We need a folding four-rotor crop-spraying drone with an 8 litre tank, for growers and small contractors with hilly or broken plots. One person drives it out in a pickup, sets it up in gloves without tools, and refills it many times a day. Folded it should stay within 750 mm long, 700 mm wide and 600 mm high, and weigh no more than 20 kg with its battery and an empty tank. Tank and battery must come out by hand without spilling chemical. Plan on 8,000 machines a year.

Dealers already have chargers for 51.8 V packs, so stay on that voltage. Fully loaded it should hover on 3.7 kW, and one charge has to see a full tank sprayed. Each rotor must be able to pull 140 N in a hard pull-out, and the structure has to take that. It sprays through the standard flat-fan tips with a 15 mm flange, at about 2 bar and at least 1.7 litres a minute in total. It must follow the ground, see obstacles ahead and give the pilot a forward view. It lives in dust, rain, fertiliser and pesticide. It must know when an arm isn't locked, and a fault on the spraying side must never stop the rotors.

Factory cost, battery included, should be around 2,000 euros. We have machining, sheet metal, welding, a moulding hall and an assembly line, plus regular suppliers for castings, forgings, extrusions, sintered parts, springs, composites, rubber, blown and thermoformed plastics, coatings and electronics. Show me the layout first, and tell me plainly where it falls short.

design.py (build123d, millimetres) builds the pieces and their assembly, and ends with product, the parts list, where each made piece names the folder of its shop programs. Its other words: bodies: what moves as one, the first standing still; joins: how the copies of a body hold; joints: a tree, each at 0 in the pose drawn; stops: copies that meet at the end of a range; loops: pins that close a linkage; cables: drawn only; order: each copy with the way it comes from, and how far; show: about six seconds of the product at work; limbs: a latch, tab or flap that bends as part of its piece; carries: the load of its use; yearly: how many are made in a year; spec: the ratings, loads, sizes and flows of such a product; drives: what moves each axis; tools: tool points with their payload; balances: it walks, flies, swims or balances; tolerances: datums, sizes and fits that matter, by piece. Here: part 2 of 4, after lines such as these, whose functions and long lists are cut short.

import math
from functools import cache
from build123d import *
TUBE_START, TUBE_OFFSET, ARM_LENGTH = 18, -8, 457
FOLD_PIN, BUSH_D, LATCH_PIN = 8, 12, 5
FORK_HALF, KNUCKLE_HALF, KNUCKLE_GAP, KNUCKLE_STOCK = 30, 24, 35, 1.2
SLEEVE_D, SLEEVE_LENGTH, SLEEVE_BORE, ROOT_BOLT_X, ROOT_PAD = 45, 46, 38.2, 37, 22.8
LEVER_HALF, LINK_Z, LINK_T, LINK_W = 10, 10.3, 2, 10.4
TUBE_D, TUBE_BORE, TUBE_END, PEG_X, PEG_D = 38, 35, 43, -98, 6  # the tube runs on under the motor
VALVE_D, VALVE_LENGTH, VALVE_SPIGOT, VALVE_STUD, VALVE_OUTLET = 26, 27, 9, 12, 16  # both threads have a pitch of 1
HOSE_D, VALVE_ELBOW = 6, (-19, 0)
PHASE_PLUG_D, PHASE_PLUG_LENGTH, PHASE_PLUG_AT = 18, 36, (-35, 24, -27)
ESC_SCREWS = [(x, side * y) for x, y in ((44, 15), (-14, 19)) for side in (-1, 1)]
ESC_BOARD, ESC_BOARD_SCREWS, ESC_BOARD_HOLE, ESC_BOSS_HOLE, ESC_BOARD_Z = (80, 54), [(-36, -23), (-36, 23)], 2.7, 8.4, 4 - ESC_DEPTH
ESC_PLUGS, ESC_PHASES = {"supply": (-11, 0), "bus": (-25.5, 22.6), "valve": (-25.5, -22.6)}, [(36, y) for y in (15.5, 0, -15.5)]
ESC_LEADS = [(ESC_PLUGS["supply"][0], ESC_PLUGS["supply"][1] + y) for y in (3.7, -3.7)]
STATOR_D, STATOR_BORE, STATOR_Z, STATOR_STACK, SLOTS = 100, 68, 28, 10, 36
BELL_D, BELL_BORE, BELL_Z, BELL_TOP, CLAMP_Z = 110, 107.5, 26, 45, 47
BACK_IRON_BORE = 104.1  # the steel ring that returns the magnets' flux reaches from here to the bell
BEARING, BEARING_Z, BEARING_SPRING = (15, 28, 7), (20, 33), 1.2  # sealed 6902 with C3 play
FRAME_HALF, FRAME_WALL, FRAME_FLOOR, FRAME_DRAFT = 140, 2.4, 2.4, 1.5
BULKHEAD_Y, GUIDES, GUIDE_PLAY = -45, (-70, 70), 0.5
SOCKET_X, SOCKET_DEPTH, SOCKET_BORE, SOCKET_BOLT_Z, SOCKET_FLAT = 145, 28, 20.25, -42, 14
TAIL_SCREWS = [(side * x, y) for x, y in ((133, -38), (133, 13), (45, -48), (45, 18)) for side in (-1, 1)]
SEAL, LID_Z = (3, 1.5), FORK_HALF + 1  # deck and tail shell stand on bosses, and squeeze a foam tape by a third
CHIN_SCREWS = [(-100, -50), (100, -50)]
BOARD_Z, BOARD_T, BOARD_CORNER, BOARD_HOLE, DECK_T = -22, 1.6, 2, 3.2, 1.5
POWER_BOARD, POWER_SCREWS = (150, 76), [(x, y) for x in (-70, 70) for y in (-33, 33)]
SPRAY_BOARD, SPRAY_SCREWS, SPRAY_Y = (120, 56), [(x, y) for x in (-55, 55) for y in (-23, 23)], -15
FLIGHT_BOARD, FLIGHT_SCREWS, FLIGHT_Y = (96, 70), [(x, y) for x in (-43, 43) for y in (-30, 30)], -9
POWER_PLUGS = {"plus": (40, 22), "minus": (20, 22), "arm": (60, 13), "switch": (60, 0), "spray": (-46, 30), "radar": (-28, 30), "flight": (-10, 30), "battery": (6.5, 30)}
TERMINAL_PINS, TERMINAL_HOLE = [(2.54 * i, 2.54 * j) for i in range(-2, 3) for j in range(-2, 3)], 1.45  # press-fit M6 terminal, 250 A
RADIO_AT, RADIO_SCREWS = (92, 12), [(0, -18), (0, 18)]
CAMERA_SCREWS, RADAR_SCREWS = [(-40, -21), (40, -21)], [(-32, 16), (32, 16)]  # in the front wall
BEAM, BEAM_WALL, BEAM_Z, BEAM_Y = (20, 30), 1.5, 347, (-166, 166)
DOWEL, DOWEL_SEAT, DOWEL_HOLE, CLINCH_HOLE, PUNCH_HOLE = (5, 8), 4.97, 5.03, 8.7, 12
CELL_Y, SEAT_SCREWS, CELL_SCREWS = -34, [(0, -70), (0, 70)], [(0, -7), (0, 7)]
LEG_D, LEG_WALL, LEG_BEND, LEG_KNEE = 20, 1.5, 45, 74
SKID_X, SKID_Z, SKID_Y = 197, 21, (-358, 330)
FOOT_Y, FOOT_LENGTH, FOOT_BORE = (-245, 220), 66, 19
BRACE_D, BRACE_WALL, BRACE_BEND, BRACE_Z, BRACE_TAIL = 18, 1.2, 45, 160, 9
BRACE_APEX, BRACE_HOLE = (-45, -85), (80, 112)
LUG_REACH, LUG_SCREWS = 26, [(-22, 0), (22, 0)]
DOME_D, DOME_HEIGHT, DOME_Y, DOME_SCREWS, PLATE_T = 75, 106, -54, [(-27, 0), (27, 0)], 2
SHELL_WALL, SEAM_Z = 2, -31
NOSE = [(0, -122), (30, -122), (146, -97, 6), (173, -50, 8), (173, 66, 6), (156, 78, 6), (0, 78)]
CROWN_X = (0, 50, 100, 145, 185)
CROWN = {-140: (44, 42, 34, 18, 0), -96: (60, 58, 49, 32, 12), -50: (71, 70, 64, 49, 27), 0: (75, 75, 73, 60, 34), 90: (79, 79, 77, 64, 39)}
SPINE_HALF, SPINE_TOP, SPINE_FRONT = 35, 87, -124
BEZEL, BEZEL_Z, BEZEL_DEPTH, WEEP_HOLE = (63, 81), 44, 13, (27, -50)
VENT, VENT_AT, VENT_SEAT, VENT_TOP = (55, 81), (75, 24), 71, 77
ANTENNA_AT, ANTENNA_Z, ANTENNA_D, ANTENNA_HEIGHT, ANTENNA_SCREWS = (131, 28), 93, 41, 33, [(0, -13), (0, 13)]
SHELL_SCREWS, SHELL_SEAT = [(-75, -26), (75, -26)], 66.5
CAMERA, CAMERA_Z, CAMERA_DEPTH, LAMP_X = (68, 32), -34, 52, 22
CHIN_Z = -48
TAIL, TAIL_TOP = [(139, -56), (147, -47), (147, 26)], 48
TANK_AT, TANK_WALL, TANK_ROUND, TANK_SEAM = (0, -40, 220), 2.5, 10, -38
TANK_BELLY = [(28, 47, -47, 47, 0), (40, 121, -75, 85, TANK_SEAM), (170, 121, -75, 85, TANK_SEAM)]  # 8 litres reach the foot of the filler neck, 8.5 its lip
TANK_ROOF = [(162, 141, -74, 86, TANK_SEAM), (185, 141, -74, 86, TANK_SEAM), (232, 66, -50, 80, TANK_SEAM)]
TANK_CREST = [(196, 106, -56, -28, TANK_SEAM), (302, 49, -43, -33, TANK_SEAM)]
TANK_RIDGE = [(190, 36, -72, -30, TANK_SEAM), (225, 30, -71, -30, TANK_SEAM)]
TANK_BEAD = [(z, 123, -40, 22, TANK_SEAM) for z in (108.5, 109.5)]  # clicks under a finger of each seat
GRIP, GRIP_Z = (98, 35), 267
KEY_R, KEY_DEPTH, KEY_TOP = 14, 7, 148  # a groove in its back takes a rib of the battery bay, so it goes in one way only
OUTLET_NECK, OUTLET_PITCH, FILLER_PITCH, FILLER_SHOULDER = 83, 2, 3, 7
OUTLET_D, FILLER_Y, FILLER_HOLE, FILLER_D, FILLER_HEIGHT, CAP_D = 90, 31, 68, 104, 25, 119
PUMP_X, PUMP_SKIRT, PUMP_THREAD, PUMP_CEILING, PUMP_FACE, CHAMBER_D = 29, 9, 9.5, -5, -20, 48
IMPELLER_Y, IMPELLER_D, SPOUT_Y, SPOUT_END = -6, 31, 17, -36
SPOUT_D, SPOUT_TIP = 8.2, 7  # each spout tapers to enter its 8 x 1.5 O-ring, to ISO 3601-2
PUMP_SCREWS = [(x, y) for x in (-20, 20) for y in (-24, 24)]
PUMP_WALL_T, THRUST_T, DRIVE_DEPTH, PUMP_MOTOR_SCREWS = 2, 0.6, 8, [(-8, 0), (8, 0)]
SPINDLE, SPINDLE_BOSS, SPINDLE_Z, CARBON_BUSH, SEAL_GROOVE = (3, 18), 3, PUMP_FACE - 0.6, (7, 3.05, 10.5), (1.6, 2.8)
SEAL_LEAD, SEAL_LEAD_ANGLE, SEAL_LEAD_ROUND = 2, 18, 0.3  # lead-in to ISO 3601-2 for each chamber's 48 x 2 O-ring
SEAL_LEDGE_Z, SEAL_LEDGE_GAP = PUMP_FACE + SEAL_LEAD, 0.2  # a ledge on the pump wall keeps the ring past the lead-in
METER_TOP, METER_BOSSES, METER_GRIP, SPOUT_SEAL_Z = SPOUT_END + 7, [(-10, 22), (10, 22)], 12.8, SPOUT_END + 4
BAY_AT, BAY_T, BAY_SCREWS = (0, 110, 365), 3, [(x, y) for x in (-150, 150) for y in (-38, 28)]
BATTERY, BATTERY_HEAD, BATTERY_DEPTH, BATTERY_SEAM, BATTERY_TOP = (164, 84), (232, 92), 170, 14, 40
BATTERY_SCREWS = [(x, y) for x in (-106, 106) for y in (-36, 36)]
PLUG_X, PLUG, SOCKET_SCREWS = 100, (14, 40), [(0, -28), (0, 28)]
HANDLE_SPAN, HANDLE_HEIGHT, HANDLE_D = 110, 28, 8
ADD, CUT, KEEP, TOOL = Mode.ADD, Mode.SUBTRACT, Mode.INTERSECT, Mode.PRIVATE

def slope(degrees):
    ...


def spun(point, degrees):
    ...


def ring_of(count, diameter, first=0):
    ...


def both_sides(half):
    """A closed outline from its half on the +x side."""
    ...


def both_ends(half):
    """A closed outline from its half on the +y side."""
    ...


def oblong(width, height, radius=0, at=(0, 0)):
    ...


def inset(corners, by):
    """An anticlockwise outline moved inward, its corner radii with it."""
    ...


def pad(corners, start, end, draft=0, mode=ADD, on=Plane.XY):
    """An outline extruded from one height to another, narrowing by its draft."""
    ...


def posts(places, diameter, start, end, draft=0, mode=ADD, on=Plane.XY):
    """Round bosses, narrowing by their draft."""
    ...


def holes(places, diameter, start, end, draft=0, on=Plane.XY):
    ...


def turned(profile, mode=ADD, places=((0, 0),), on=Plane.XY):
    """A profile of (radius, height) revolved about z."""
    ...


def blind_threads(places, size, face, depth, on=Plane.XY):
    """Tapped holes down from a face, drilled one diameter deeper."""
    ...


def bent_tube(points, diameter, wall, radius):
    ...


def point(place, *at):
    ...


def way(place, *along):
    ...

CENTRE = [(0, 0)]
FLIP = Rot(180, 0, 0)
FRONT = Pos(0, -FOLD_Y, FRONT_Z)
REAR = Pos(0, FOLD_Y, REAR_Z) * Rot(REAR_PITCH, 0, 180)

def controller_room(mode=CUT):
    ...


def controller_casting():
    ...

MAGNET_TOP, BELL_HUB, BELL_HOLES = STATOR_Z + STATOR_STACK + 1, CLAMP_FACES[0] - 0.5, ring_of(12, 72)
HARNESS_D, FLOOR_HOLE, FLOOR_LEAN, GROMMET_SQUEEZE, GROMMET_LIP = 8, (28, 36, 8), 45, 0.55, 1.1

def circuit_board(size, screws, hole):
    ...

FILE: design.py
def make_power_board():
    with BuildPart() as board:
        add(circuit_board(POWER_BOARD, POWER_SCREWS, BOARD_HOLE))
        for pole in ("plus", "minus"):
            holes(TERMINAL_PINS, TERMINAL_HOLE, 0, BOARD_T, on=Plane(Pos(*POWER_PLUGS[pole])))
    return board.part


def make_spray_board():
    return circuit_board(SPRAY_BOARD, SPRAY_SCREWS, BOARD_HOLE)


def make_flight_board():
    return circuit_board(FLIGHT_BOARD, FLIGHT_SCREWS, BOARD_HOLE)


def make_controller_board():
    with BuildPart() as board:
        add(circuit_board(ESC_BOARD, ESC_BOARD_SCREWS, ESC_BOARD_HOLE))
        holes(ESC_SCREWS[2:], ESC_BOSS_HOLE, 0, BOARD_T)
        holes(ESC_LEADS, 3.75, 0, BOARD_T)
        holes(ESC_PHASES, 3, 0, BOARD_T)
    return board.part


FLIGHT_STAND, FLIGHT_COVER, SHELL_POST = DECK_T + 12, 10.5, SHELL_SEAT - LID_Z - DECK_T


def plug_bay(mode=CUT):
    return pad(oblong(74, 18, 2, (0, FLIGHT_BOARD[1] / 2 - 1)), FLIGHT_COVER, 0, 1.5, mode)


def make_flight_cover():
    box = oblong(FLIGHT_BOARD[0] + 1, FLIGHT_BOARD[1] + 1, 5.5)
    with BuildPart() as cover:
        pad(box, 0, FLIGHT_COVER, 1.5)
        pad(inset(box, 2), 0, FLIGHT_COVER - 2, 1.5, CUT)
        posts(FLIGHT_SCREWS, 8, FLIGHT_COVER - 1, 0, 1)
        holes(FLIGHT_SCREWS, 3.7, FLIGHT_COVER, 0, 0.7)
        plug_bay()
    return cover.part


# Landing gear
def hoop_points(side):
    return [point(FRONT, side * SOCKET_X, 0, -FORK_HALF), point(FRONT, side * SOCKET_X, 0, -LEG_KNEE), *[Vector(side * SKID_X, y, SKID_Z) for y in SKID_Y],
            point(REAR, -side * SOCKET_X, 0, -LEG_KNEE), point(REAR, -side * SOCKET_X, 0, -FORK_HALF)]


def lug_plane(side, end):
    """Where a brace meets a leg: x up the leg, z toward the brace. End 0 is the front."""
    knee, heel = hoop_points(side)[1 + 3 * end], hoop_points(side)[2 + end]
    up, apex, out = (knee - heel).normalized(), Vector(0, BRACE_APEX[end], BRACE_Z), Vector()
    for _ in range(8):
        at = heel + up * ((BRACE_Z - LUG_REACH * out.Z - heel.Z) / up.Z)
        out = (apex - at - up * up.dot(apex - at)).normalized()
    return Plane(at, x_dir=up, z_dir=out)


def hoop_holes(side):
    """Each cross hole: its middle, its direction and its size."""
    return ([(point(frame, s * SOCKET_X, 0, SOCKET_BOLT_Z), way(frame, 0, 1, 0), 5.3) for frame, s in ((FRONT, side), (REAR, -side))]
            + [(lug_plane(side, end).from_local_coords(at), lug_plane(side, end).z_dir, 4.3) for end in (0, 1) for at in LUG_SCREWS])


@cache
def make_right_hoop():
    with BuildPart() as hoop:
        bent_tube(hoop_points(1), LEG_D, LEG_WALL, LEG_BEND)
        for at, along, size in hoop_holes(1):
            holes(CENTRE, size, -12, 12, on=Plane(at, z_dir=along))
    return hoop.part


def make_left_hoop():
    with BuildPart() as hoop:
        add(make_right_hoop())
        mirror(about=Plane.YZ, mode=Mode.REPLACE)
    return hoop.part


def brace_points(end):
    apex = Vector(0, BRACE_APEX[end], BRACE_Z)
    eyes = [lug_plane(side, end).from_local_coords((0, 0, LUG_REACH)) for side in (-1, 1)]
    tips = [eye + (eye - apex).normalized() * BRACE_TAIL for eye in eyes]
    return [tips[0], apex, tips[1]]


def plate_bolts(end):
    left, apex, right = brace_points(end)
    return [apex + (tip - apex).normalized() * BRACE_HOLE[end] for tip in (left, right)]


def brace_holes(end):
    return ([(lug_plane(side, end).from_local_coords((0, 0, LUG_REACH)), lug_plane(side, end).y_dir, 4.3) for side in (-1, 1)]
            + [(at, Vector(0, 0, 1), 4.3) for at in plate_bolts(end)])


def brace(end):
    with BuildPart() as part:
        bent_tube(brace_points(end), BRACE_D, BRACE_WALL, BRACE_BEND)
        for at, along, size in brace_holes(end):
            holes(CENTRE, size, -11, 11, on=Plane(at, z_dir=along))
    return part.part


def make_front_brace():
    return brace(0)


def make_rear_brace():
    return brace(1)


LUG_CHEEK, LUG_FOOT = BRACE_D / 2 + 2.8, 7.6


@cache
def lug_moulding():
    with BuildPart() as lug:
        pad(oblong(58, 2 * LUG_CHEEK + 0.6, 4), LUG_FOOT, 40, 1)
        pad(both_sides([(30, 0), (30, 12), (14, 18, 12), (7, 34, 6)]), -20, 20, mode=KEEP, on=Plane.XZ)
        pad([(-9.4, 40), (-9, 11), (-4, 12.5), (4, 12.5), (9, 11), (9.4, 40)], -40, 40, mode=CUT, on=Plane.YZ)
        posts(LUG_SCREWS, 8.4, 9, 22, 1)
        holes(CENTRE, LEG_D, -40, 40, on=Plane.YZ)
        holes(LUG_SCREWS, 3.3, 5, 22, 0.5)
    return lug.part


def make_brace_lug():
    with BuildPart() as lug:
        add(lug_moulding())
        holes([(0, LUG_REACH)], 4.3, -20, 20, on=Plane.XZ)
    return lug.part


def make_foot():
    half = FOOT_LENGTH / 2
    with BuildPart() as foot:
        turned([(FOOT_BORE / 2, -half), (13, -half), (15.5, 6 - half), (15.5, half - 6), (13, half), (FOOT_BORE / 2, half)])
        for z in (-21, -7, 7, 21):
            turned([(15, z - 5), (SKID_Z, z - 4, 2), (SKID_Z, z + 4, 2), (15, z + 5)])
    return foot.part


PLATE_BOLTS = [(at.X, at.Y - DOME_Y) for end in (0, 1) for at in plate_bolts(end)]
PLATE = both_sides([(PLATE_BOLTS[1][0] + 12, PLATE_BOLTS[1][1] - 9, 7), (38, 0, 30), (PLATE_BOLTS[3][0] + 12, PLATE_BOLTS[3][1] + 9, 7)])
PLATE_HOLES = {4.5: PLATE_BOLTS + DOME_SCREWS, 12: CENTRE}


def make_radar_plate():
    with BuildPart() as plate:
        pad(PLATE, 0, PLATE_T)
        for diameter, places in PLATE_HOLES.items():
            holes(places, diameter, 0, PLATE_T)
    return plate.part


# Shells
VENTS = [(side * VENT_AT[0], VENT_AT[1]) for side in (1, -1)]
ANTENNAS = [(side * ANTENNA_AT[0], ANTENNA_AT[1]) for side in (1, -1)]
VENT_WINDOW = (VENT[0] - 9, VENT[1] - 9)
SPINE_FACE = Plane((0, SPINE_FRONT, BEZEL_Z), x_dir=(1, 0, 0), z_dir=(0, -1, slope(1)))


def crown(drop):
    """All that lies under the nose's curved top."""
    sections = []
    for y, heights in CROWN.items():
        half = [Vector(x, y, z - drop * (1 + (x / 400) ** 2)) for x, z in zip(CROWN_X, heights)]
        top = [Vector(-p.X, y, p.Z) for p in half[:0:-1]] + half
        sides = Wire.make_polygon([top[-1], (top[-1].X, y, -60), (top[0].X, y, -60), top[0]], close=False)
        sections.append(Face(Wire([Edge.make_spline(top, parameters=[p.X for p in top]), *sides.edges()])))
    return loft(sections, mode=TOOL)


@cache
def nose_body(wall):
    with BuildPart() as spine:
        lean = (SPINE_TOP - 45) * slope(13)
        pad(inset(both_sides([(SPINE_HALF + lean + 2, -40), (SPINE_HALF + lean, 45), (SPINE_HALF, SPINE_TOP, 8)]), wall), 2 - SPINE_FRONT, -90, on=Plane.XZ)
        split(bisect_by=SPINE_FACE.offset(-wall), keep=Keep.BOTTOM)
        pad(inset(both_sides([(SPINE_HALF - 3, SPINE_FRONT - 8), (SPINE_HALF + 16, SPINE_FRONT + 30), (SPINE_HALF + 16, NOSE[-1][1])]), wall), SEAM_Z, 100, 2, KEEP)
    with BuildPart() as body:
        pad(inset(both_sides(NOSE), wall), SEAM_Z, 100, 2)
        add(crown(wall), mode=KEEP)
        fillet(body.faces().filter_by(GeomType.BSPLINE).sort_by(SortBy.AREA)[-1].edges(), 3 - wall)
        pad(inset([(-149, -100, 5), (-32, -127.5), (32, -127.5), (149, -100, 5), (160, -75), (-160, -75)], wall), SEAM_Z, SEAM_Z + 26, 16)  # flared lip
        add(spine.part)
        foot = ANTENNA_D / 2 + 5 - wall
        turned([(0, 48 - wall), (foot + 9, 48 - wall), (foot + 2, 70 - wall / 4, 20), (foot, ANTENNA_Z - wall, 3 - wall), (0, ANTENNA_Z - wall)], places=ANTENNAS)
    return body.part


def nose_plinths(margin=0):
    for at in VENTS:
        pad(oblong(VENT[0] + 5.4 - 2 * margin, VENT[1] + 5.4 - 2 * margin, 7, at), VENT_SEAT + 9, VENT_SEAT - SHELL_WALL + margin, 2, CUT)
    holes(SHELL_SCREWS, 11 - 2 * margin, 80, SHELL_SEAT + margin, 2)


@cache
def nose_room(wall):
    with BuildPart() as room:
        add(nose_body(wall))
        nose_plinths(SHELL_WALL - wall)
    return room.part


def bezel_window(mode=CUT):
    return pad(oblong(BEZEL[0] - 5, BEZEL[1] - 5, 8), 1, -SHELL_WALL, 2, mode, SPINE_FACE)


def weep_hole(mode=CUT):
    return posts([WEEP_HOLE], 2.6, 1, -SHELL_WALL, 1, mode, SPINE_FACE)[0]


@cache
def make_nose_shell():
    with BuildPart() as shell:
        add(nose_body(0))
        add(nose_room(SHELL_WALL), mode=CUT)
        pad([(-61, -40), (-57, FORK_HALF, 3), (90, FORK_HALF), (90, -40)], -200, 200, mode=CUT, on=Plane.YZ)  # open over the forks
        pad(oblong(CAMERA[0] + 4, 40, 0, (0, SPINE_FRONT)), -40, CAMERA_Z + CAMERA[1] / 2 + 0.6, 2, CUT)
        bezel_window()
        weep_hole()
        for at in VENTS:
            pad(oblong(VENT[0] + 1.5, VENT[1] + 1.5, 5.5, at), VENT_SEAT + 14, VENT_SEAT, 2, CUT)
            pad(oblong(*VENT_WINDOW, 3, at), VENT_SEAT, VENT_SEAT - 3, mode=CUT)
        holes(SHELL_SCREWS, 7, 80, SHELL_SEAT + 3, 2)
        holes(SHELL_SCREWS, 3.4, SHELL_SEAT, SHELL_SEAT + 3)
        holes([(a + x, b + y) for a, b in ANTENNAS for x, y in ANTENNA_SCREWS], 3.3, ANTENNA_Z, ANTENNA_Z - 3)
        holes(ANTENNAS, 7, ANTENNA_Z, ANTENNA_Z - 3)
    return shell.part


CHIN = both_sides([(32, -127), (148, -100, 12), (171, -59, 10), (150, -24, 10)])


def chin_body(wall):
    with BuildPart() as body:
        pad(inset(CHIN, wall * 1.1), SEAM_Z - 0.3, CHIN_Z + wall, 24)
        if wall:
            holes(CHIN_SCREWS, 9 + 2 * wall, CHIN_Z, -FORK_HALF, 2)
    return body.part


@cache
def make_chin_cover():
    with BuildPart() as chin:
        add(chin_body(0))
        add(chin_body(SHELL_WALL), mode=CUT)
        posts(CHIN_SCREWS, 10, SEAM_Z - 1, -FORK_HALF, 2)
        holes(CHIN_SCREWS, 9, CHIN_Z, -FORK_HALF - 3, 2)
        holes(CHIN_SCREWS, 3.4, -FORK_HALF - 3, -FORK_HALF)
        pad(oblong(CAMERA[0] + 3.4, 70, 3, (0, -111)), -FORK_HALF, CHIN_Z - 1, 2, CUT)
    return chin.part


def tail_body(wall):
    with BuildPart() as body:
        pad(inset(both_sides(TAIL), wall), LID_Z, TAIL_TOP - wall, 8)
        split(bisect_by=Plane((0, -14, TAIL_TOP), z_dir=(0, -slope(16), 1)).offset(-wall), keep=Keep.BOTTOM)
        fillet(body.edges().filter_by_position(Axis.Z, LID_Z + 1, TAIL_TOP + 1), 5 - wall)
        if wall:
            holes(TAIL_SCREWS, 7.6 + 2 * wall, TAIL_TOP, LID_Z, 2)
    return body.part


@cache
def make_tail_shell():
    with BuildPart() as shell:
        add(tail_body(0))
        add(tail_body(SHELL_WALL), mode=CUT)
        holes(TAIL_SCREWS, 7.6, TAIL_TOP, LID_Z + SHELL_WALL, 2)
        holes(TAIL_SCREWS, 3.4, LID_Z, LID_Z + SHELL_WALL)
    return shell.part


def make_nose_bezel():
    with BuildPart() as bezel:
        pad(oblong(*BEZEL, 10), 0, 2, 10)
        pad(oblong(BEZEL[0] - 5.6, BEZEL[1] - 5.6, 9.5), 0, 2 - BEZEL_DEPTH, 22)
        pad(oblong(BEZEL[0] - 8, BEZEL[1] - 8, 8.3), 2, 2 - BEZEL_DEPTH, 22, CUT)
    return bezel.part


VENT_HEIGHT, VENT_CATCH, VENT_ROOF = VENT_TOP - VENT_SEAT, -SHELL_WALL - 0.1, 1.8
VENT_FILTER = (50, 66, 1)


def make_vent_grille():
    edge, under = VENT_WINDOW[1] / 2 - 0.1, VENT_HEIGHT - VENT_ROOF
    with BuildPart() as vent:
        pad(oblong(*VENT, 5), 0, VENT_HEIGHT, 3)
        pad(inset(oblong(*VENT, 5), 1.6), 0, under, 3, CUT)
        for y in range(-30, 31, 4):
            pad(oblong(VENT[0] - 10, 1.6, 0, (0, y)), VENT_HEIGHT, under, 3, CUT)
        for side in (-1, 1):
            hook = [(edge - 0.2, under + 0.5), (edge, VENT_CATCH), (edge + 0.6, VENT_CATCH), (edge + 0.6, VENT_CATCH - 0.5), (edge - 0.3, -5), (edge - 1.2, -5), (edge - 1.6, under + 0.5)]
            pad(oblong(9, 2.2, 0, (0, side * (edge + 0.8))), VENT_HEIGHT, under, 2, CUT)
            with BuildPart(mode=TOOL) as catch:
                pad([(side * y, z) for y, z in hook], -5, 5, on=Plane.YZ)
                pad(oblong(8, 2 * edge + 4), under + 0.5, -6, 1.5, KEEP)
            add(catch.part)
    return vent.part


def make_antenna_cap():
    rim, top = ANTENNA_D / 2, ANTENNA_HEIGHT
    with BuildPart() as cap:
        turned([(rim, 0), (rim - 2, top, 3.5), (0, top), (0, top - 2), (rim - 3.9, top - 2, 1.5), (rim - 2, 0)])
        posts(ANTENNA_SCREWS, 6.6, top - 1, 0, 0.6)
        holes(ANTENNA_SCREWS, 2.4, 0, 22, 0.5)
    return cap.part


def camera_slot(mode=CUT):
    return pad(oblong(21, 34, 3, (0, -6)), CAMERA_DEPTH, CAMERA_DEPTH - 26, 1, mode)


def make_camera_housing():
    face = CAMERA_DEPTH - 2
    with BuildPart() as housing:
        pad(oblong(CAMERA[0] + 1.8, CAMERA[1] + 1.8, 7), 0, CAMERA_DEPTH, 1)
        for x, y in CAMERA_SCREWS:
            pad(oblong(16, 10, 3, (x * 0.94, y - CAMERA_Z - 1)), 0, 2.5, 1)
        pad(oblong(CAMERA[0] - 2.2, CAMERA[1] - 2.2, 5), 0, face - 2, 1, CUT)
        pad(oblong(CAMERA[0] - 4.4, CAMERA[1] - 4.4, 4), CAMERA_DEPTH, face, 10, CUT)
        camera_slot()
        pad(oblong(12, 8, 0, (0, CAMERA[1] / 2)), 0, 6, 2, CUT)  # leads
        holes([(x, y - CAMERA_Z) for x, y in CAMERA_SCREWS], 3.4, 0, 2.5)
        holes([(x, y) for x in (-LAMP_X, LAMP_X) for y in (-5.5, 5.5)], 7.2, face, face - 2)
    return housing.part


# Tank
def tank_block(rows, wall):
    """A faceted core, grown by the corner radius; its flanks lean 1.5 degrees from the parting line."""
    corners = [(side * (half - abs(y - parting) * slope(1.5)), y, z) for z, half, front, back, parting in rows for y in (front, parting, back) for side in (-1, 1)]
    core = ConvexPolyhedron(corners, mode=TOOL).solid().clean()
    return core.offset_3d([], TANK_ROUND - wall, kind=Kind.ARC)


def roof_plane():
    (low, wide, *_), (high, narrow, _, _, parting) = TANK_ROOF[1:]
    normal = Vector(1, slope(1.5), (wide - narrow) / (high - low)).normalized()
    middle = Vector((wide + narrow) / 2 - (FILLER_Y - parting) * slope(1.5), FILLER_Y, (low + high) / 2)
    return Plane(middle + normal * TANK_ROUND, x_dir=Vector(0, 1, 0).cross(normal), z_dir=normal)


FILLER = roof_plane()


def blended(body, other, radius):
    joined = body.fuse(other).solid()
    return joined.fillet(radius, new_edges(body, other, combined=joined)).solid()


@cache
def tank_body(wall):
    core, eye = tank_block(TANK_CREST, wall), inset(oblong(*GRIP, 15, (0, GRIP_Z)), -wall - 40 * slope(3))
    with BuildPart() as crest:
        add(core)
        for side in (-1, 1):
            pad(eye, side * 40, 0, 3, CUT, Plane.XZ.offset(-TANK_SEAM))
        rims = crest.edges().filter_by(lambda e: e.bounding_box().size.Y < 6 and abs(e.center().Y - TANK_SEAM) > 8)
        fillet(rims.filter_by(lambda e: abs(e.center().X) < GRIP[0] / 2 + wall + 2 and abs(e.center().Z - GRIP_Z) < GRIP[1] / 2 + wall + 2), TANK_ROUND - wall)
    body, outlet = tank_block(TANK_ROOF, wall), posts(CENTRE, OUTLET_NECK - 2 * wall, -wall, 25, mode=TOOL)[0]
    for other, radius in ((crest.part.solid(), 8), (tank_block(TANK_RIDGE, wall), 5), (tank_block(TANK_BELLY, wall), 2), (outlet, 1.5)):
        body = blended(body, other, radius + wall)
    key = turned([(0, 0), (KEY_R + wall, 0), (KEY_R + wall, KEY_TOP + 10 + wall, 10 + wall), (0, KEY_TOP + 10 + wall)], TOOL, [(0, TANK_BELLY[-1][3] + TANK_ROUND + KEY_R - KEY_DEPTH)])
    keyed = body.cut(key).solid()
    return keyed.fillet(6 - wall, new_edges(body, key, combined=keyed)).fuse(tank_block(TANK_BEAD, wall)).solid()


def make_tank():
    with BuildPart() as tank:
        add(tank_body(0))
        add(tank_body(TANK_WALL), mode=CUT)
        holes(CENTRE, FILLER_HOLE, 1, -5, on=FILLER)
    return tank.part


COLLAR_TOP, COLLAR_FLANGE = TANK_BELLY[0][0] - TANK_ROUND, 3
COLLAR_THREAD, NECK_THREAD, NECK_BEAD, BEAD_SQUEEZE = 10.5, 13, 0.8, 0.3
# In its last turn a post on the pump body meets an ear on the collar, which leaves the motors between the braces. Both threads are timed to them
STOP_REACH, STOP_LAP, STOP_EAR, STOP_POST, STOP_RIB = 58, 1.5, 16, 3, 13


def thread_core(diameter, pitch):
    return round(diameter - 1.08 * pitch, 1)


def trued(moulding, diameter, start, end):
    """A drafted neck, turned parallel for its thread."""
    with BuildPart() as neck:
        add(moulding)
        turned([(diameter / 2, start), (diameter / 2 + 1, start), (diameter / 2 + 1, end), (diameter / 2, end)], CUT)
    return neck.part


@cache
def collar_moulding():
    bore, rim, flange = OUTLET_NECK / 2, OUTLET_D / 2, COLLAR_TOP - COLLAR_FLANGE
    with BuildPart() as collar:  # M90 x 2
        turned([(bore, 0), (rim + 0.1, 0), (rim + 0.25, flange), (rim + 2, flange), (rim + 2.04, COLLAR_TOP), (bore + 1.6, COLLAR_TOP), (bore + 0.16, COLLAR_TOP - 1.6)])
        turned([(bore, 0), (bore + 1.4, 0), (bore + 1, -NECK_BEAD), (bore + 0.4, -NECK_BEAD)])  # a hand presses this bead into the gasket
        pad([(0, rim + 1), (0, STOP_REACH, 1), (-STOP_EAR, STOP_REACH, 6), (-STOP_EAR, rim - 2)], COLLAR_TOP, flange, 1)
    return collar.part


def make_outlet_collar():
    return trued(collar_moulding(), OUTLET_D, 0, COLLAR_THREAD + 1)


@cache
def neck_moulding():
    hole, rim = FILLER_HOLE / 2, FILLER_D / 2
    with BuildPart() as neck:
        turned([(hole - 2.6, -3), (hole - 0.3, -3), (hole - 0.1, 0), (hole + 4, 0), (hole + 4.2, 2), (rim + 0.28, FILLER_SHOULDER), (rim + 0.1, FILLER_HEIGHT), (rim - 3.8, FILLER_HEIGHT),
                (rim - 4.1, FILLER_SHOULDER + 2), (hole + 1.5, 4), (hole - 2.4, 3)])  # M104 x 3
        turned([(rim - 2.7, FILLER_HEIGHT), (rim - 1.3, FILLER_HEIGHT), (rim - 1.7, FILLER_HEIGHT + NECK_BEAD), (rim - 2.3, FILLER_HEIGHT + NECK_BEAD)])  # a hand presses this bead into the gasket
    return neck.part


def make_filler_neck():
    return trued(neck_moulding(), FILLER_D, FILLER_HEIGHT, FILLER_HEIGHT - NECK_THREAD - 1)


CAP_SKIRT, GASKET_T = 15, 2
GASKET_GAP = NECK_BEAD + GASKET_T - BEAD_SQUEEZE


@cache
def cap_moulding():
    rim, bore, core = CAP_D / 2, FILLER_D / 2, thread_core(FILLER_D, FILLER_PITCH) / 2
    with BuildPart() as cap:
        turned([(0, -CAP_SKIRT), (rim, -CAP_SKIRT), (rim - 0.05, 3 - CAP_SKIRT), (bore + 3.4, 3.5 - CAP_SKIRT), (bore + 2.8, 2.5, 2), (bore - 2, 2.5), (bore - 4, 6, 2), (0, 7.5)])
        for angle in range(-20, 340, 90):
            pad(oblong(20, 3.4, 0, (rim - 10.6, 0)), 2 - CAP_SKIRT, 9, 1.5, on=Plane.XY.rotated((0, 0, angle)))
        turned([(0, 5), (bore - 8, 3.6), (bore - 6.5, 0), (core, 0), (core + 0.15, -CAP_SKIRT), (0, -CAP_SKIRT)], CUT)
        holes(CENTRE, 5, 4, 8)  # for the valve that lets air in
    return cap.part


def make_filler_cap():
    with BuildPart() as cap:
        add(cap_moulding())
        holes(CENTRE, FILLER_D, 0, -CAP_SKIRT)
    return cap.part


CAP_GASKET, OUTLET_GASKET = (FILLER_D + 0.2, FILLER_D - 14), (OUTLET_D - 2.6, OUTLET_D - 13)


def flat_ring(outside, inside, thick):
    with BuildPart() as ring:
        posts(CENTRE, outside, 0, thick)
        holes(CENTRE, inside, 0, thick)
    return ring.part


def make_cap_gasket():
    return flat_ring(*CAP_GASKET, GASKET_T)


def make_outlet_gasket():
    return flat_ring(*OUTLET_GASKET, GASKET_T)


SEAT_T, CELL_X, CELL_FOOT = 3, -10.5, 2
FINGER_X, FINGER_W, FINGER_BEND = -16.5, 30, 4.5
FINGER = [(0, 0), (-0.4, -21.5), (-2.9, -25.7), (-2.9, -26.4), (-0.4, -29.5), (1.3, -29.5), (2.2, 0)]
CELL_HEIGHT = TANK_AT[2] + TANK_ROOF[0][0] - TANK_ROUND - BEAM_Z - BEAM[1] / 2 - SEAT_T


def make_tank_seat():
    """Lies on a side beam, guides the tank's flank, keeps it down with a finger and carries a load cell"""
    flank = TANK_BELLY[-1][1] + TANK_ROUND - FRAME_HALF - BEAM[0] / 2 + GUIDE_PLAY
    with BuildPart() as seat:
        pad(both_ends([(10, 78, 5), (flank, 78, 3), (flank, 62, 2), (FINGER_X, 58, 2)]), 0, SEAT_T, 2)
        with BuildPart(mode=TOOL) as finger:
            pad([(FINGER_X + x, z) for x, z in FINGER], -FINGER_W, FINGER_W, on=Plane.XZ)
            pad(oblong(20, FINGER_W, 0, (FINGER_X, 0)), 0, -32, 1, KEEP)
        add(finger.part)
        holes(SEAT_SCREWS + CELL_SCREWS, 4.3, 0, SEAT_T)
    return seat.part

# Magnetically coupled pumps
PUMPS = [(PUMP_X, 0), (-PUMP_X, 0)]
WALL_Z = PUMP_FACE - PUMP_WALL_T


@cache
def pump_moulding():
    core, groove, inlets = thread_core(OUTLET_D, OUTLET_PITCH) / 2, SEAL_LEDGE_Z + SEAL_GROOVE[1], [(x, IMPELLER_Y) for x, _ in PUMPS]
    neck, bore, screws = OUTLET_D / 2, CHAMBER_D / 2, [(a + x, b + y) for a, b in PUMPS for x, y in PUMP_SCREWS]
    seat = bore + SEAL_GROOVE[0]
    with BuildPart() as body:
        turned([(0, PUMP_CEILING), (60, PUMP_CEILING), (59.95, -GASKET_GAP), (neck + 2.8, -GASKET_GAP), (neck + 2.6, PUMP_SKIRT), (core + 0.13, PUMP_SKIRT), (core, -GASKET_GAP),
                (neck - 7, -GASKET_GAP), (neck - 7.5, PUMP_CEILING + 2.2), (0, PUMP_CEILING + 2.2)])
        inner = neck + 2.5
        middle = (inner + STOP_REACH) / 2
        pad([(0, inner), (STOP_POST, inner), (STOP_POST, middle - 1.3), (STOP_RIB, middle - 1.3), (STOP_RIB, middle + 1.3), (STOP_POST, middle + 1.3), (STOP_POST, STOP_REACH), (0, STOP_REACH)],
            -GASKET_GAP, COLLAR_TOP - COLLAR_FLANGE + STOP_LAP, 1)
        for start, end in ((0, STOP_POST + 1), (STOP_RIB - STOP_POST, STOP_RIB)):  # two webs tie the post to the skirt
            pad([(start, neck + 0.5), (end, neck + 0.5), (end, middle), (start, middle)], -GASKET_GAP, PUMP_SKIRT, 1)
        posts(PUMPS, CHAMBER_D + 8, PUMP_CEILING, PUMP_FACE, 1)
        posts(screws, 8.4, PUMP_CEILING, PUMP_FACE, 1)
        turned([(0, PUMP_CEILING), (bore - 0.25, PUMP_CEILING), (bore + 0.2, groove), (seat, groove), (seat, SEAL_LEDGE_Z, SEAL_LEAD_ROUND),
                (seat + SEAL_LEAD * slope(SEAL_LEAD_ANGLE), PUMP_FACE, SEAL_LEAD_ROUND), (seat + SEAL_LEAD, PUMP_FACE), (0, WALL_Z)], CUT, PUMPS)
        holes(inlets, 15, 0, PUMP_CEILING, 1)
        for at in inlets:  # a bridge holds the spindle's upper end, and the washer that the pressure lifts the impeller's bush against
            pad(oblong(3.2, 17, 0, at), PUMP_CEILING, PUMP_CEILING + 2.2, 1)
        posts(inlets, 6.4, PUMP_CEILING, PUMP_CEILING + 2.2, 1)
        holes(inlets, SPINDLE[0] + 0.1, 0, PUMP_CEILING)
        holes(screws, 2.45, PUMP_FACE, PUMP_CEILING - 1, 0.5)
    return body.part


def make_pump_body():
    with BuildPart() as body:
        add(pump_moulding())
        holes(CENTRE, OUTLET_D, PUMP_SKIRT - PUMP_THREAD, PUMP_SKIRT)
    return body.part


def pump_flange(start, end):
    pad([(-25, -29, 4), (25, -29, 4), (26.8, 0, 20), (25, 29, 4), (-25, 29, 4), (-26.8, 0, 20)], start, end, 1)
    holes(PUMP_SCREWS, 3.3, start, end)


def make_pump_spindle():
    """It stands in the mould of the pump wall, which shrinks on to it"""
    return Pos(0, IMPELLER_Y, SPINDLE_Z) * make_dowel(*SPINDLE)


def make_pump_wall():
    bore = CHAMBER_D / 2
    ledge = bore + SEAL_GROOVE[0] - SEAL_LEDGE_GAP
    with BuildPart() as wall:
        pump_flange(PUMP_FACE, WALL_Z)
        turned([(bore - 2, PUMP_FACE), (ledge + 0.05, PUMP_FACE), (ledge, SEAL_LEDGE_Z), (bore + 0.04, SEAL_LEDGE_Z),
                (bore - 0.02, SEAL_LEDGE_Z + 4), (bore - 0.5, SEAL_LEDGE_Z + 4.8), (bore - 1.8, SEAL_LEDGE_Z + 4.8)])  # the O-ring seals round this spigot
        posts([(0, IMPELLER_Y)], CARBON_BUSH[0], PUMP_FACE, PUMP_FACE + SPINDLE_BOSS, 1)
        add(make_pump_spindle(), mode=CUT)
        posts([(0, SPOUT_Y)], SPOUT_D, WALL_Z, SPOUT_END, 0.6)
        turned([(SPOUT_TIP / 2, SPOUT_END), (SPOUT_D / 2, SPOUT_END), (SPOUT_D / 2, SPOUT_END + (SPOUT_D - SPOUT_TIP) / 2 / slope(SEAL_LEAD_ANGLE))], CUT, [(0, SPOUT_Y)])
        holes([(0, SPOUT_Y)], 5.4, PUMP_FACE, SPOUT_END, 0.6)
    return wall.part


def make_pump_housing():
    floor = WALL_Z - DRIVE_DEPTH
    with BuildPart() as housing:
        pump_flange(WALL_Z, WALL_Z - 2.5)
        posts([(0, IMPELLER_Y)], 31, WALL_Z, floor - 2, 1)
        holes([(0, IMPELLER_Y)], 27, WALL_Z, floor, 1)
        holes([(0, IMPELLER_Y)], 8.2, floor, floor - 2)
        holes([(x, IMPELLER_Y) for x, _ in PUMP_MOTOR_SCREWS], 3.3, floor, floor - 2)
        holes([(0, SPOUT_Y)], 8.6, WALL_Z, WALL_Z - 2.5)
        posts(METER_BOSSES, 6.6, WALL_Z - 2, METER_TOP, 1)
        holes(METER_BOSSES, 2.4, METER_TOP, WALL_Z, 0.5)
    return housing.part


@cache
def impeller_moulding():
    rim, bore, top = IMPELLER_D / 2, CARBON_BUSH[0] / 2 - 0.04, SPINDLE_BOSS + CARBON_BUSH[2]
    with BuildPart() as impeller:
        turned([(4.3, 0), (rim - 0.1, 0), (rim, 5.2), (5.1, 5.2), (5, top), (bore, top), (bore, SPINDLE_BOSS), (4.2, SPINDLE_BOSS)])
        for angle in range(0, 360, 60):
            pad([(4.4, 1.2), (4.4, -0.6), (10.5, -2.4, 5), (13, -6.2), (14.3, -5.2), (11.6, -0.9, 6)], 5, top, 1, on=Plane.XY.rotated((0, 0, angle)))
    return impeller.part


def make_impeller_magnet():
    return flat_ring(24, 12, 3)


def make_impeller():
    with BuildPart() as impeller:
        add(impeller_moulding())
        add(make_impeller_magnet(), mode=CUT)
    return impeller.part


# Battery and its bay below the lid
BAY_DEPTH, LATCH_X, LATCH_HOOK, LATCH_BEND = 60, -BATTERY_HEAD[0] / 2 - 0.5, BATTERY_TOP + 0.2, 4.8


def make_battery_bay():
    sockets = [(PLUG_X + x, y) for x, y in SOCKET_SCREWS]
    with BuildPart() as bay:
        pad(oblong(2 * (FRAME_HALF + BEAM[0]), 98, 6), 0, -BAY_T, 1)
        pad(oblong(BATTERY[0] + 6, BATTERY[1] + 6, 11), -1, -BAY_DEPTH, 1)
        for y in (-38, 38):
            pad(oblong(240, 2.4, 0, (0, y)), -1, -18, 1)
        face = TANK_AT[1] + TANK_BELLY[-1][3] + TANK_ROUND + GUIDE_PLAY - BAY_AT[1]
        for x, reach in [(0, face - KEY_DEPTH + 1.5), *[(x, face) for x in GUIDES]]:  # the tank's key and guides
            pad([(x - 1.6, -40), (x - 1.6, reach, 1), (x + 1.6, reach, 1), (x + 1.6, -40)], 0, -BAY_DEPTH, 0.6)
        posts(sockets, 7, -1, -10, 1)
        pad(oblong(BATTERY[0] + 1, BATTERY[1] + 1, 8.5), 0, -BAY_DEPTH, 1, CUT)
        pad(oblong(PLUG[0] + 5, PLUG[1] + 5, 2, (PLUG_X, 0)), 0, -BAY_T, mode=CUT)
        with BuildPart(mode=TOOL) as latch:
            pad([(LATCH_X + x, z) for x, z in ((-0.5, -1), (0, LATCH_HOOK), (3.8, LATCH_HOOK), (3.8, LATCH_HOOK + 0.8), (0, LATCH_HOOK + 7), (-0.3, LATCH_HOOK + 14), (-1.9, LATCH_HOOK + 14), (-3, -1))], -20, 20, on=Plane.XZ)
            pad(oblong(30, 30, 0, (LATCH_X, 0)), -1, 60, 1, KEEP)
        add(latch.part)
        pad(oblong(8, 34, 0, (LATCH_X + 3.5, 0)), 0, -BAY_T, mode=CUT)
        holes(sockets, 2.45, -10, 0, 0.5)
        holes(BAY_SCREWS, 4.4, 0, -BAY_T)
    return bay.part


def make_battery_case():
    with BuildPart() as case:
        pad(oblong(*BATTERY_HEAD, 10), BATTERY_SEAM, 0, 1.5)
        pad(oblong(*BATTERY, 8), 0, -BATTERY_DEPTH, 1)
        pad(inset(oblong(*BATTERY_HEAD, 10), 2.2), BATTERY_SEAM, 2.2, 1.5, CUT)
        pad(inset(oblong(*BATTERY, 8), 2.2), 2.2, 2.2 - BATTERY_DEPTH, 1, CUT)
        posts(BATTERY_SCREWS, 7, 1, BATTERY_SEAM, 1)
        holes(BATTERY_SCREWS, 2.4, BATTERY_SEAM, 2, 0.5)
        pad(oblong(PLUG[0] + 0.2, PLUG[1] + 0.2, 2, (PLUG_X, 0)), 0, 2.2, mode=CUT)
    return case.part


HANDLE_FEET, BUTTON_AT, LID_INSIDE = [(-HANDLE_SPAN / 2, 0), (HANDLE_SPAN / 2, 0)], (0, 26), BATTERY_TOP - 3


def make_battery_lid():
    with BuildPart() as lid:
        pad(oblong(*BATTERY_HEAD, 10), BATTERY_SEAM, BATTERY_TOP, 1.5)
        fillet(lid.edges().group_by(Axis.Z)[-1], 1)
        pad(inset(oblong(*BATTERY_HEAD, 10), 2.2), BATTERY_SEAM, LID_INSIDE, 1.5, CUT)
        posts(BATTERY_SCREWS, 11.4, BATTERY_TOP - 1, BATTERY_SEAM, 1)
        holes(BATTERY_SCREWS, 7.6, BATTERY_TOP, BATTERY_SEAM + 2, 1)
        holes(BATTERY_SCREWS, 3.3, BATTERY_SEAM, BATTERY_SEAM + 2)
        holes(HANDLE_FEET, 4.4, BATTERY_TOP, LID_INSIDE)
        holes([BUTTON_AT], 12.3, BATTERY_TOP, LID_INSIDE)
    return lid.part


HANDLE = [Vector(side * HANDLE_SPAN / 2, 0, z) for side, z in ((-1, 0), (-1, HANDLE_HEIGHT), (1, HANDLE_HEIGHT), (1, 0))]
HANDLE_BEND = 14


def make_battery_handle():
    with BuildPart() as handle:
        bent_tube(HANDLE, HANDLE_D, 0, HANDLE_BEND)
        blind_threads(HANDLE_FEET, 4, 0, 9, Plane(FLIP))
    return handle.part


# Bought parts
HEADS = {"ISO7380": {2.5: (4.7, 1.4, 1.5), 3: (5.7, 1.65, 2), 4: (7.6, 2.2, 2.5), 5: (9.5, 2.75, 3), 6: (10.5, 3.3, 4)}, "ISO4762": {3: (5.5, 3, 2.5), 4: (7, 4, 3), 5: (8.5, 5, 4)}}
NUTS = {4: (7, 3.2, 5), 5: (8, 4.7, 6.2), 6: (10, 5.2, 7)}
SCREWS = {"Root bolt": "ISO4762 M4x55", "Pod screw": "TAPPING 3.9x38", "Stalk screw": "TAPPING 3.9x13", "Controller screw": "ISO7380 M3x8", "Controller board screw": "ISO7380 M2.5x5",
          "Motor screw": "ISO4762 M5x12", "Shaft screw": "ISO7380 M6x12", "Cap screw": "ISO7380 M2.5x5", "Clamp screw": "ISO4762 M4x10", "Blade bolt": "ISO7380 M6x22",
          "Catch screw": "ISO7380 M2.5x6", "Mount screw": "ISO7380 M3x6", "Beam bolt": "ISO7380 M6x12", "Leg bolt": "ISO7380 M5x35", "Lug screw": "TAPPING 3.9x32", "Brace bolt": "ISO7380 M4x30", "Plate bolt": "ISO7380 M4x30",
          "Dome screw": "ISO4762 M4x10", "Beam screw": "TAPPING 3.9x9.5", "Cell screw": "TAPPING 3.9x13", "Board screw": "ISO4762 M3x8", "Deck screw": "ISO7380 M3x8", "Radio screw": "ISO7380 M3x6",
          "Flight screw": "ISO4762 M3x16", "Sensor screw": "ISO4762 M3x8", "Shell screw": "ISO7380 M3x8", "Antenna screw": "TAPPING 2.9x9.5", "Pump screw": "TAPPING 2.9x13",
          "Pump motor screw": "ISO7380 M3x6", "Meter screw": "TAPPING 2.9x19", "Socket screw": "TAPPING 2.9x9.5", "Battery screw": "TAPPING 2.9x9.5", "Handle screw": "ISO7380 M4x10"}
LOCK_NUTS = {"Root nut": 4, "Fold nut": 6, "Leg nut": 5, "Brace nut": 4, "Plate nut": 4}


def hexagon(across_flats):
    return ring_of(6, across_flats / math.cos(math.radians(30)))


@cache
def make_screw(name):
    standard, size = SCREWS[name].split()
    d, length = map(float, size.lstrip("M").split("x"))
    head, high, key = HEADS[standard][d] if standard in HEADS else (1.9 * d, 0.83 * d, 0)
    tip = [(0.38 * d, -length), (d / 2, 0.12 * d - length)] if key else [(0.1 * d, -length), (d / 2, 0.8 * d - length)]
    top = [(head / 2, 0.9 * high), (0.45 * head, high)] if standard == "ISO4762" else [(head / 2, 0.25 * high), (0.4 * head, 0.7 * high), (0.25 * head, high)]
    with BuildPart() as screw:
        turned([(0, -length), *tip, (d / 2, 0), (head / 2, 0), *top, (0, high)])
        for recess in [hexagon(key)] if key else [oblong(0.8 * d, 0.2 * d), oblong(0.2 * d, 0.8 * d)]:
            pad(recess, high, 0.45 * high, mode=CUT)
    return screw.part


@cache
def make_lock_nut(name):
    flats, metal, high = NUTS[LOCK_NUTS[name]]
    with BuildPart() as nut:
        pad(hexagon(flats), 0, metal)
        posts(CENTRE, 0.94 * flats, metal, high, 16)
        holes(CENTRE, LOCK_NUTS[name], 0, high)
    return nut.part


def round_part(profile):
    with BuildPart() as part:
        turned(profile)
    return part.part


BUSH_FLANGE, CLIP_T, WAVE_T = 1, 0.7, 0.3
FOLD_GRIP, LEVER_GRIP, LINK_GRIP = 2 * (FORK_HALF + BUSH_FLANGE), 2 * FORK_HALF + 0.1, 2 * (LINK_Z + LINK_T) + 0.1


def make_fold_bush():
    length = FORK_HALF - KNUCKLE_HALF
    return round_part([(FOLD_PIN / 2 + 0.02, -length), (BUSH_D / 2 - 0.3, -length), (BUSH_D / 2 + 0.02, 0.5 - length), (BUSH_D / 2 + 0.02, 0), (7.5, 0), (7.5, BUSH_FLANGE), (FOLD_PIN / 2 + 0.02, BUSH_FLANGE)])


def make_fold_bolt():
    shank = FOLD_PIN / 2 - 0.01
    with BuildPart() as bolt:
        turned([(0, -FOLD_GRIP - 8), (2.4, -FOLD_GRIP - 8), (3, -FOLD_GRIP - 7.4), (3, 0.8 - FOLD_GRIP), (shank, 1.2 - FOLD_GRIP), (shank, 0), (6, 0), (6, 3, 1), (0, 3)])
        pad(hexagon(4), 3, 0.5, mode=CUT)
    return bolt.part


def make_clevis_pin(grip):
    r, groove = LATCH_PIN / 2 - 0.025, -grip - CLIP_T - 0.05
    return round_part([(0, groove - 1.6), (r - 0.4, groove - 1.6), (r, groove - 1.2), (r, groove), (2, groove), (2, -grip), (r, -grip), (r, 0), (4, 0), (4, 1.6, 0.8), (0, 1.6)])


def make_rod(diameter, length):
    return round_part([(0, 0), (diameter / 2, 0), (diameter / 2, length), (0, length)])


def make_dowel(diameter, length):
    r = diameter / 2
    return round_part([(0, 0), (r - 0.5, 0), (r, 0.5), (r, length - 0.5), (r - 0.5, length), (0, length)])


def make_bearing_ring(outer):
    face, land, width = BEARING[outer] / 2, 9.1 + 0.2 * outer, BEARING[2]
    return round_part([(face, 0), (land, 0), (land, 2), (land + 0.6, 2.3), (land + 0.6, width - 2.3), (land, width - 2), (land, width), (face, width)])


def make_clinch_nut():
    return round_part([(3, -0.9), (CLINCH_HOLE / 2, -0.9), (CLINCH_HOLE / 2, 0), (5.5, 0), (5.5, 4), (3, 4)])


def make_pin_clip():
    with BuildPart() as clip:
        add(flat_ring(9, 4, CLIP_T))
        pad([(0, -1.5), (5, -2.2), (5, 2.2), (0, 1.5)], 0, CLIP_T, mode=CUT)
    return clip.part


def make_wave_spring(outside, inside, gap):
    """Three waves of 0.3 strip, drawn 0.15 into what they press."""
    high = gap + 0.15 - WAVE_T
    rims = [Edge.make_spline([Vector(*at, high * (1 + math.cos(math.pi * k / 4)) / 2) for k, at in enumerate(ring_of(24, diameter))], periodic=True) for diameter in (outside, inside)]
    with BuildPart() as spring:
        add(Solid.extrude(Face.make_surface_from_curves(*rims), (0, 0, WAVE_T)))
    return spring.part


def make_arm_tube():
    with BuildPart() as tube:
        posts(CENTRE, TUBE_D, 0, ARM_LENGTH + TUBE_END, on=Plane.YZ)
        holes(CENTRE, TUBE_BORE, 0, ARM_LENGTH + TUBE_END, on=Plane.YZ)
        holes([(ROOT_BOLT_X, 0)], 4.5, -20, 20, on=Plane.XZ)
        holes([(ARM_LENGTH + PEG_X, 0)], PEG_D, 0, 20)
        pad(oblong(30, 12, 5, (ARM_LENGTH - 109, 0)), 0, -20, mode=CUT)  # harness
        holes([(ARM_LENGTH, 0)], 22, -20, 20)  # the shaft's screw above, the hose below
    return tube.part


def make_stator():
    rim, yoke = STATOR_D / 2, STATOR_BORE / 2 + 4
    tooth = [(yoke, -1.5), (rim - 1.5, -1.5), (rim - 0.1, -3.2), (rim - 0.1, 3.2), (rim - 1.5, 1.5), (yoke, 1.5)]
    with BuildPart() as stator:
        pad([spun(corner, 360 * k / SLOTS) for k in range(SLOTS) for corner in tooth], STATOR_Z, STATOR_Z + STATOR_STACK)
        holes(CENTRE, STATOR_BORE, STATOR_Z, STATOR_Z + STATOR_STACK)
        with Locations((0, 0, STATOR_Z + STATOR_STACK / 2)), PolarLocations(yoke + 5.4, SLOTS):
            Box(9, 6, STATOR_STACK + 5)
    return stator.part


def make_magnet_ring():
    with BuildPart() as ring:
        posts(CENTRE, BELL_BORE - 0.05, STATOR_Z - 1, MAGNET_TOP)
        holes(CENTRE, BACK_IRON_BORE, STATOR_Z - 1, MAGNET_TOP)
        with Locations((0, 0, STATOR_Z + STATOR_STACK / 2)), PolarLocations(STATOR_D / 2 + 1.4, SLOTS + 6):
            Box(1.8, 6.4, STATOR_STACK + 1)
    return ring.part


def make_potting():
    """Poured to the brim over the board and the roots of its leads; what runs round its parts and under it is left off"""
    with BuildPart() as resin:
        controller_room(ADD)
        split(bisect_by=Plane.XY.offset(ESC_BOARD_Z + BOARD_T + 4))
        add(controller_casting(), mode=CUT)
    return resin.part


def make_phase_plug():
    rim, half = PHASE_PLUG_D / 2, PHASE_PLUG_LENGTH / 2
    return round_part([(0, 0), (rim, 0, 2), (rim, half - 0.5), (rim - 0.5, half), (rim, half + 0.5), (rim, 2 * half, 2), (0, 2 * half)])


def make_nozzle_valve():
    body, mouth = VALVE_D / 2, -VALVE_LENGTH - VALVE_SPIGOT
    with BuildPart() as valve:
        turned([(0, 10), (VALVE_STUD / 2, 10), (VALVE_STUD / 2, 0), (9, 0), (9, -8), (body, -10, 2), (body, -VALVE_LENGTH, 1), (VALVE_OUTLET / 2, -VALVE_LENGTH), (VALVE_OUTLET / 2, mouth), (0, mouth)])
        posts([VALVE_ELBOW], 11, -8, 12)
        posts([(0, -4)], 7, 0, VALVE_ELBOW[0], on=Plane.YZ)
        pad(oblong(10, 8, 1, (0, -18)), -10, -body - 5, on=Plane.YZ)  # the coil's plug
        holes([VALVE_ELBOW], HOSE_D, 12, 0)
        holes([VALVE_ELBOW], 3.4, 0, -6)
        holes([(0, -4)], 3, 0, VALVE_ELBOW[0], on=Plane.YZ)
        holes(CENTRE, 3.4, -2, mouth)
    return valve.part


def make_nozzle_tip():
    return round_part([(2, 0), (7.4, 0), (7.4, -2), (5, -2), (5, -8, 2), (0.6, -8), (0.6, -6), (2, -5)])


def make_arm_switch():
    with BuildPart() as switch:
        posts(CENTRE, TUBE_BORE - 0.06, -7, 7, on=Plane.YZ)
        pad(oblong(14, 9, 1), -TUBE_BORE / 2, 4 - TUBE_BORE / 2, mode=KEEP)
    return switch.part


def make_round_radar():
    with BuildPart() as radar:
        turned([(0, 0), (DOME_D / 2, 0), (DOME_D / 2, -24), (DOME_D / 2 - 0.8, -25), (DOME_D / 2 - 1.5, -DOME_HEIGHT, 12), (0, -DOME_HEIGHT)])
        holes(DOME_SCREWS, 4, 0, -10)
    return radar.part


def make_flat_radar():
    with BuildPart() as radar:
        pad(oblong(52, 70, 5, (0, BEZEL_Z + 0.8)), 0, 30.8)
        pad(oblong(74, 10, 3, (0, RADAR_SCREWS[0][1])), 0, 2.5)
        holes(RADAR_SCREWS, 3.4, 0, 2.5)
    return radar.part


CAMERA_AXIS = CAMERA_DEPTH - 11


def make_camera_yoke():
    with BuildPart() as yoke:
        pad(oblong(30, 20, 2), CAMERA_AXIS - 26, CAMERA_DEPTH - 4)
        pad(oblong(19.4, 22), CAMERA_AXIS - 12, CAMERA_DEPTH, mode=CUT)
        holes([(0, CAMERA_AXIS)], 5.05, -14, 14, on=Plane.YZ)
    return yoke.part


def make_camera_head():
    with BuildPart() as head:
        posts([(0, CAMERA_AXIS)], 19, -9.5, 9.5, on=Plane.YZ)
        posts([(0, CAMERA_AXIS)], 5, -13.8, 13.8, on=Plane.YZ)
        turned([(0, CAMERA_AXIS), (6.5, CAMERA_AXIS), (6.5, CAMERA_AXIS + 10.5), (5, CAMERA_AXIS + 10.5), (4.6, CAMERA_AXIS + 9.8), (0, CAMERA_AXIS + 10.4)])
    return head.part


def make_lamp():
    with BuildPart() as lamp:
        pad(oblong(12, 22, 2), CAMERA_DEPTH - 12, CAMERA_DEPTH - 4)
        posts([(0, -5.5), (0, 5.5)], 7, CAMERA_DEPTH - 4, CAMERA_DEPTH - 1.5)
    return lamp.part


def make_radio():
    with BuildPart() as radio:
        pad(oblong(40, 46, 3), 0, 13)
        holes(RADIO_SCREWS, 3, 0, 7)
    return radio.part


def make_antenna():
    return round_part([(0, -5), (3.3, -5), (3.3, 0), (8.5, 0), (8.5, 27), (0, 27)])


METER_HALF, METER_BOTTOM, METER_PORTS = PUMP_X + 14, SPOUT_END - 11, [(SPOUT_Y + y, SPOUT_END - 3.5) for y in (0, 16)]
COUPLING_D, COUPLING_STUD, COUPLING_LENGTH = 10, 7, 30  # M10 x 1
METER_SCREWS = [(a + x, y) for (a, _), (x, y) in zip(PUMPS, METER_BOSSES)]


def make_flow_meter():
    with BuildPart() as meter:
        pad(oblong(2 * METER_HALF, 32, 1, (0, SPOUT_Y + 8.5)), METER_TOP, METER_BOTTOM)
        turned([(0, METER_TOP), (4.8, METER_TOP), (4.2, METER_TOP - 0.6), (4.2, SPOUT_SEAL_Z + 1), (5.15, SPOUT_SEAL_Z + 1), (5.15, SPOUT_SEAL_Z - 1), (4.2, SPOUT_SEAL_Z - 1), (4.2, SPOUT_END - 0.5),
                (2.5, SPOUT_END - 0.5), (2.5, SPOUT_END - 7), (0, SPOUT_END - 7)], CUT, [(x, SPOUT_Y) for x, _ in PUMPS])
        holes(METER_SCREWS, 3.3, METER_TOP, METER_BOTTOM)
        holes(METER_SCREWS, 7, METER_TOP - METER_GRIP, METER_BOTTOM)
        for side in (-1, 1):
            holes(METER_PORTS, 4.6, side * PUMP_X, side * METER_HALF, on=Plane.YZ)
            holes(METER_PORTS, COUPLING_D, side * (METER_HALF - COUPLING_STUD - 1), side * METER_HALF, on=Plane.YZ)
            holes([(side * PUMP_X, METER_PORTS[0][1])], 4.2, -METER_PORTS[0][0], -METER_PORTS[1][0], on=Plane.XZ)
    return meter.part


def make_hose_coupling():
    """Socket and plug as mated; each half shuts as they part. The poppets are left off"""
    return round_part([(2, -COUPLING_STUD), (COUPLING_D / 2, -COUPLING_STUD), (COUPLING_D / 2, 0), (6.5, 0), (6.5, 8), (7.2, 8), (7.2, 17, 1), (5.2, 17), (5.2, COUPLING_LENGTH, 1),
                       (HOSE_D / 2, COUPLING_LENGTH), (HOSE_D / 2, COUPLING_LENGTH - 11), (2, COUPLING_LENGTH - 11)])


def make_pump_motor():
    with BuildPart() as motor:
        turned([(1.55, 1.5), (4, 1.5), (4, 0), (14, 0), (14, -20, 2), (0, -20), (0, -18), (1.55, -18)])
        holes(PUMP_MOTOR_SCREWS, 3, 0, -6)
    return motor.part


def make_pump_shaft():
    return round_part([(0, -17.9), (1.5, -17.9), (1.5, DRIVE_DEPTH + 1), (0, DRIVE_DEPTH + 1)])


def make_drive_magnet():
    return round_part([(1.49, 0), (12, 0), (12, -4.5), (4, -4.5), (4, -7), (1.49, -7)])


def make_o_ring(bore, cord):
    with BuildPart() as seal:
        Torus((bore + cord) / 2, cord / 2)
    return seal.part


def make_air_valve():
    return round_part([(1, 8.2), (4, 8.2), (4, 7.4), (2.65, 7.4), (2.65, 4.9), (3.2, 4.9), (0.9, -1), (0, -1), (0, 0), (1, 4)])


def make_cable_clip():
    with BuildPart() as clip:
        pad(oblong(31, 12, 2, (0, -6)), -6, 6, on=Plane.XZ)
        pad(oblong(29, 9, 1, (0, -6)), -6, 6, mode=CUT, on=Plane.XZ)
    return clip.part


def make_filler_strainer():
    with BuildPart() as strainer:  # mesh
        turned([(0, -40), (26, -40), (30.8, 0), (34, 0), (34, 0.6), (30.3, 0.6), (25.5, -39.4), (0, -39.4)])
        holes(ring_of(6, 32) + CENTRE, 13, -41, -39)
    return strainer.part


def make_outlet_strainer():
    with BuildPart() as strainer:  # mesh
        turned([(0, 12), (36, 12), (OUTLET_GASKET[1] / 2 + 0.5, 2), (OUTLET_GASKET[1] / 2 + 0.5, 0), (38.4, 0), (38.4, 2), (35.5, 11.4), (0, 11.4)])
        holes(ring_of(6, 44) + CENTRE, 18, 11, 13)
    return strainer.part


def make_grommet(hole, wall, lips):
    with BuildPart() as grommet:
        pad(inset(oblong(*hole), -0.1), 0, wall)
        for z in (wall, -1.2)[:lips]:
            pad(inset(oblong(*hole), -0.8), z, z + 1.2)
        pad(inset(oblong(*hole), 1.2), -1.2, wall + 1.2, mode=CUT)
    return grommet.part


def make_split_grommet(hole, wall, ways, lean=0):
    """It closes round leads that already have their plugs. Its slit is left off"""
    with BuildPart() as grommet:
        pad(inset(oblong(*hole), -GROMMET_SQUEEZE), 0, wall)
        for z in (wall, -1.2):
            pad(inset(oblong(*hole), -GROMMET_LIP), z, z + 1.2)
        for at, diameter in ways:
            holes(CENTRE, diameter, -12, 12, on=Plane(Pos(*at, wall / 2) * Rot(0, -lean, 0)))
    return grommet.part


def make_round_grommet(hole, wall, bore):
    lip, neck = hole / 2 + GROMMET_LIP, hole / 2 + 0.1 * (hole - bore) / 2
    return round_part([(bore / 2, -1.2), (lip, -1.2), (lip, 0), (neck, 0), (neck, wall), (lip, wall), (lip, wall + 1.2), (bore / 2, wall + 1.2)])


def make_lid_seal(rim):
    with BuildPart() as tape:
        pad(rim, 0, SEAL[1])
        pad(inset(rim, SEAL[0]), 0, SEAL[1], mode=CUT)
    return tape.part


GEL_HEIGHT, GEL_THREAD, LINK_ANTENNA = FLIGHT_STAND - DECK_T, 5, (10, 38, 1)


def make_gel_mount():
    return round_part([(0, GEL_THREAD), (1.5, GEL_THREAD), (1.5, 0), (5, 0), (4, GEL_HEIGHT / 2), (5, GEL_HEIGHT), (1.5, GEL_HEIGHT), (1.5, GEL_HEIGHT - GEL_THREAD), (0, GEL_HEIGHT - GEL_THREAD)])


def make_load_cell():
    """Screwed down by its middle foot; the tank rests on a button at each free end."""
    with BuildPart() as cell:
        pad(oblong(21, 24, 1, (-6, 0)), 0, CELL_FOOT)
        pad(oblong(12, 100, 2, (CELL_X, 0)), 1, CELL_HEIGHT - 1.5)
        posts([(CELL_X - 2, -44), (CELL_X - 2, 44)], 7, CELL_HEIGHT - 1.5, CELL_HEIGHT, 30)
        holes(CELL_SCREWS, 4.3, 0, CELL_FOOT)
    return cell.part


def make_compass():
    with BuildPart() as compass:
        pad(oblong(30, 16, 3), 6.5, 17)
        holes(CENTRE, LEG_D + 0.06, -20, 20, on=Plane.YZ)
    return compass.part


def block(width, length, height, radius=2):
    with BuildPart() as part:
        pad(oblong(width, length, radius), 0, height)
    return part.part
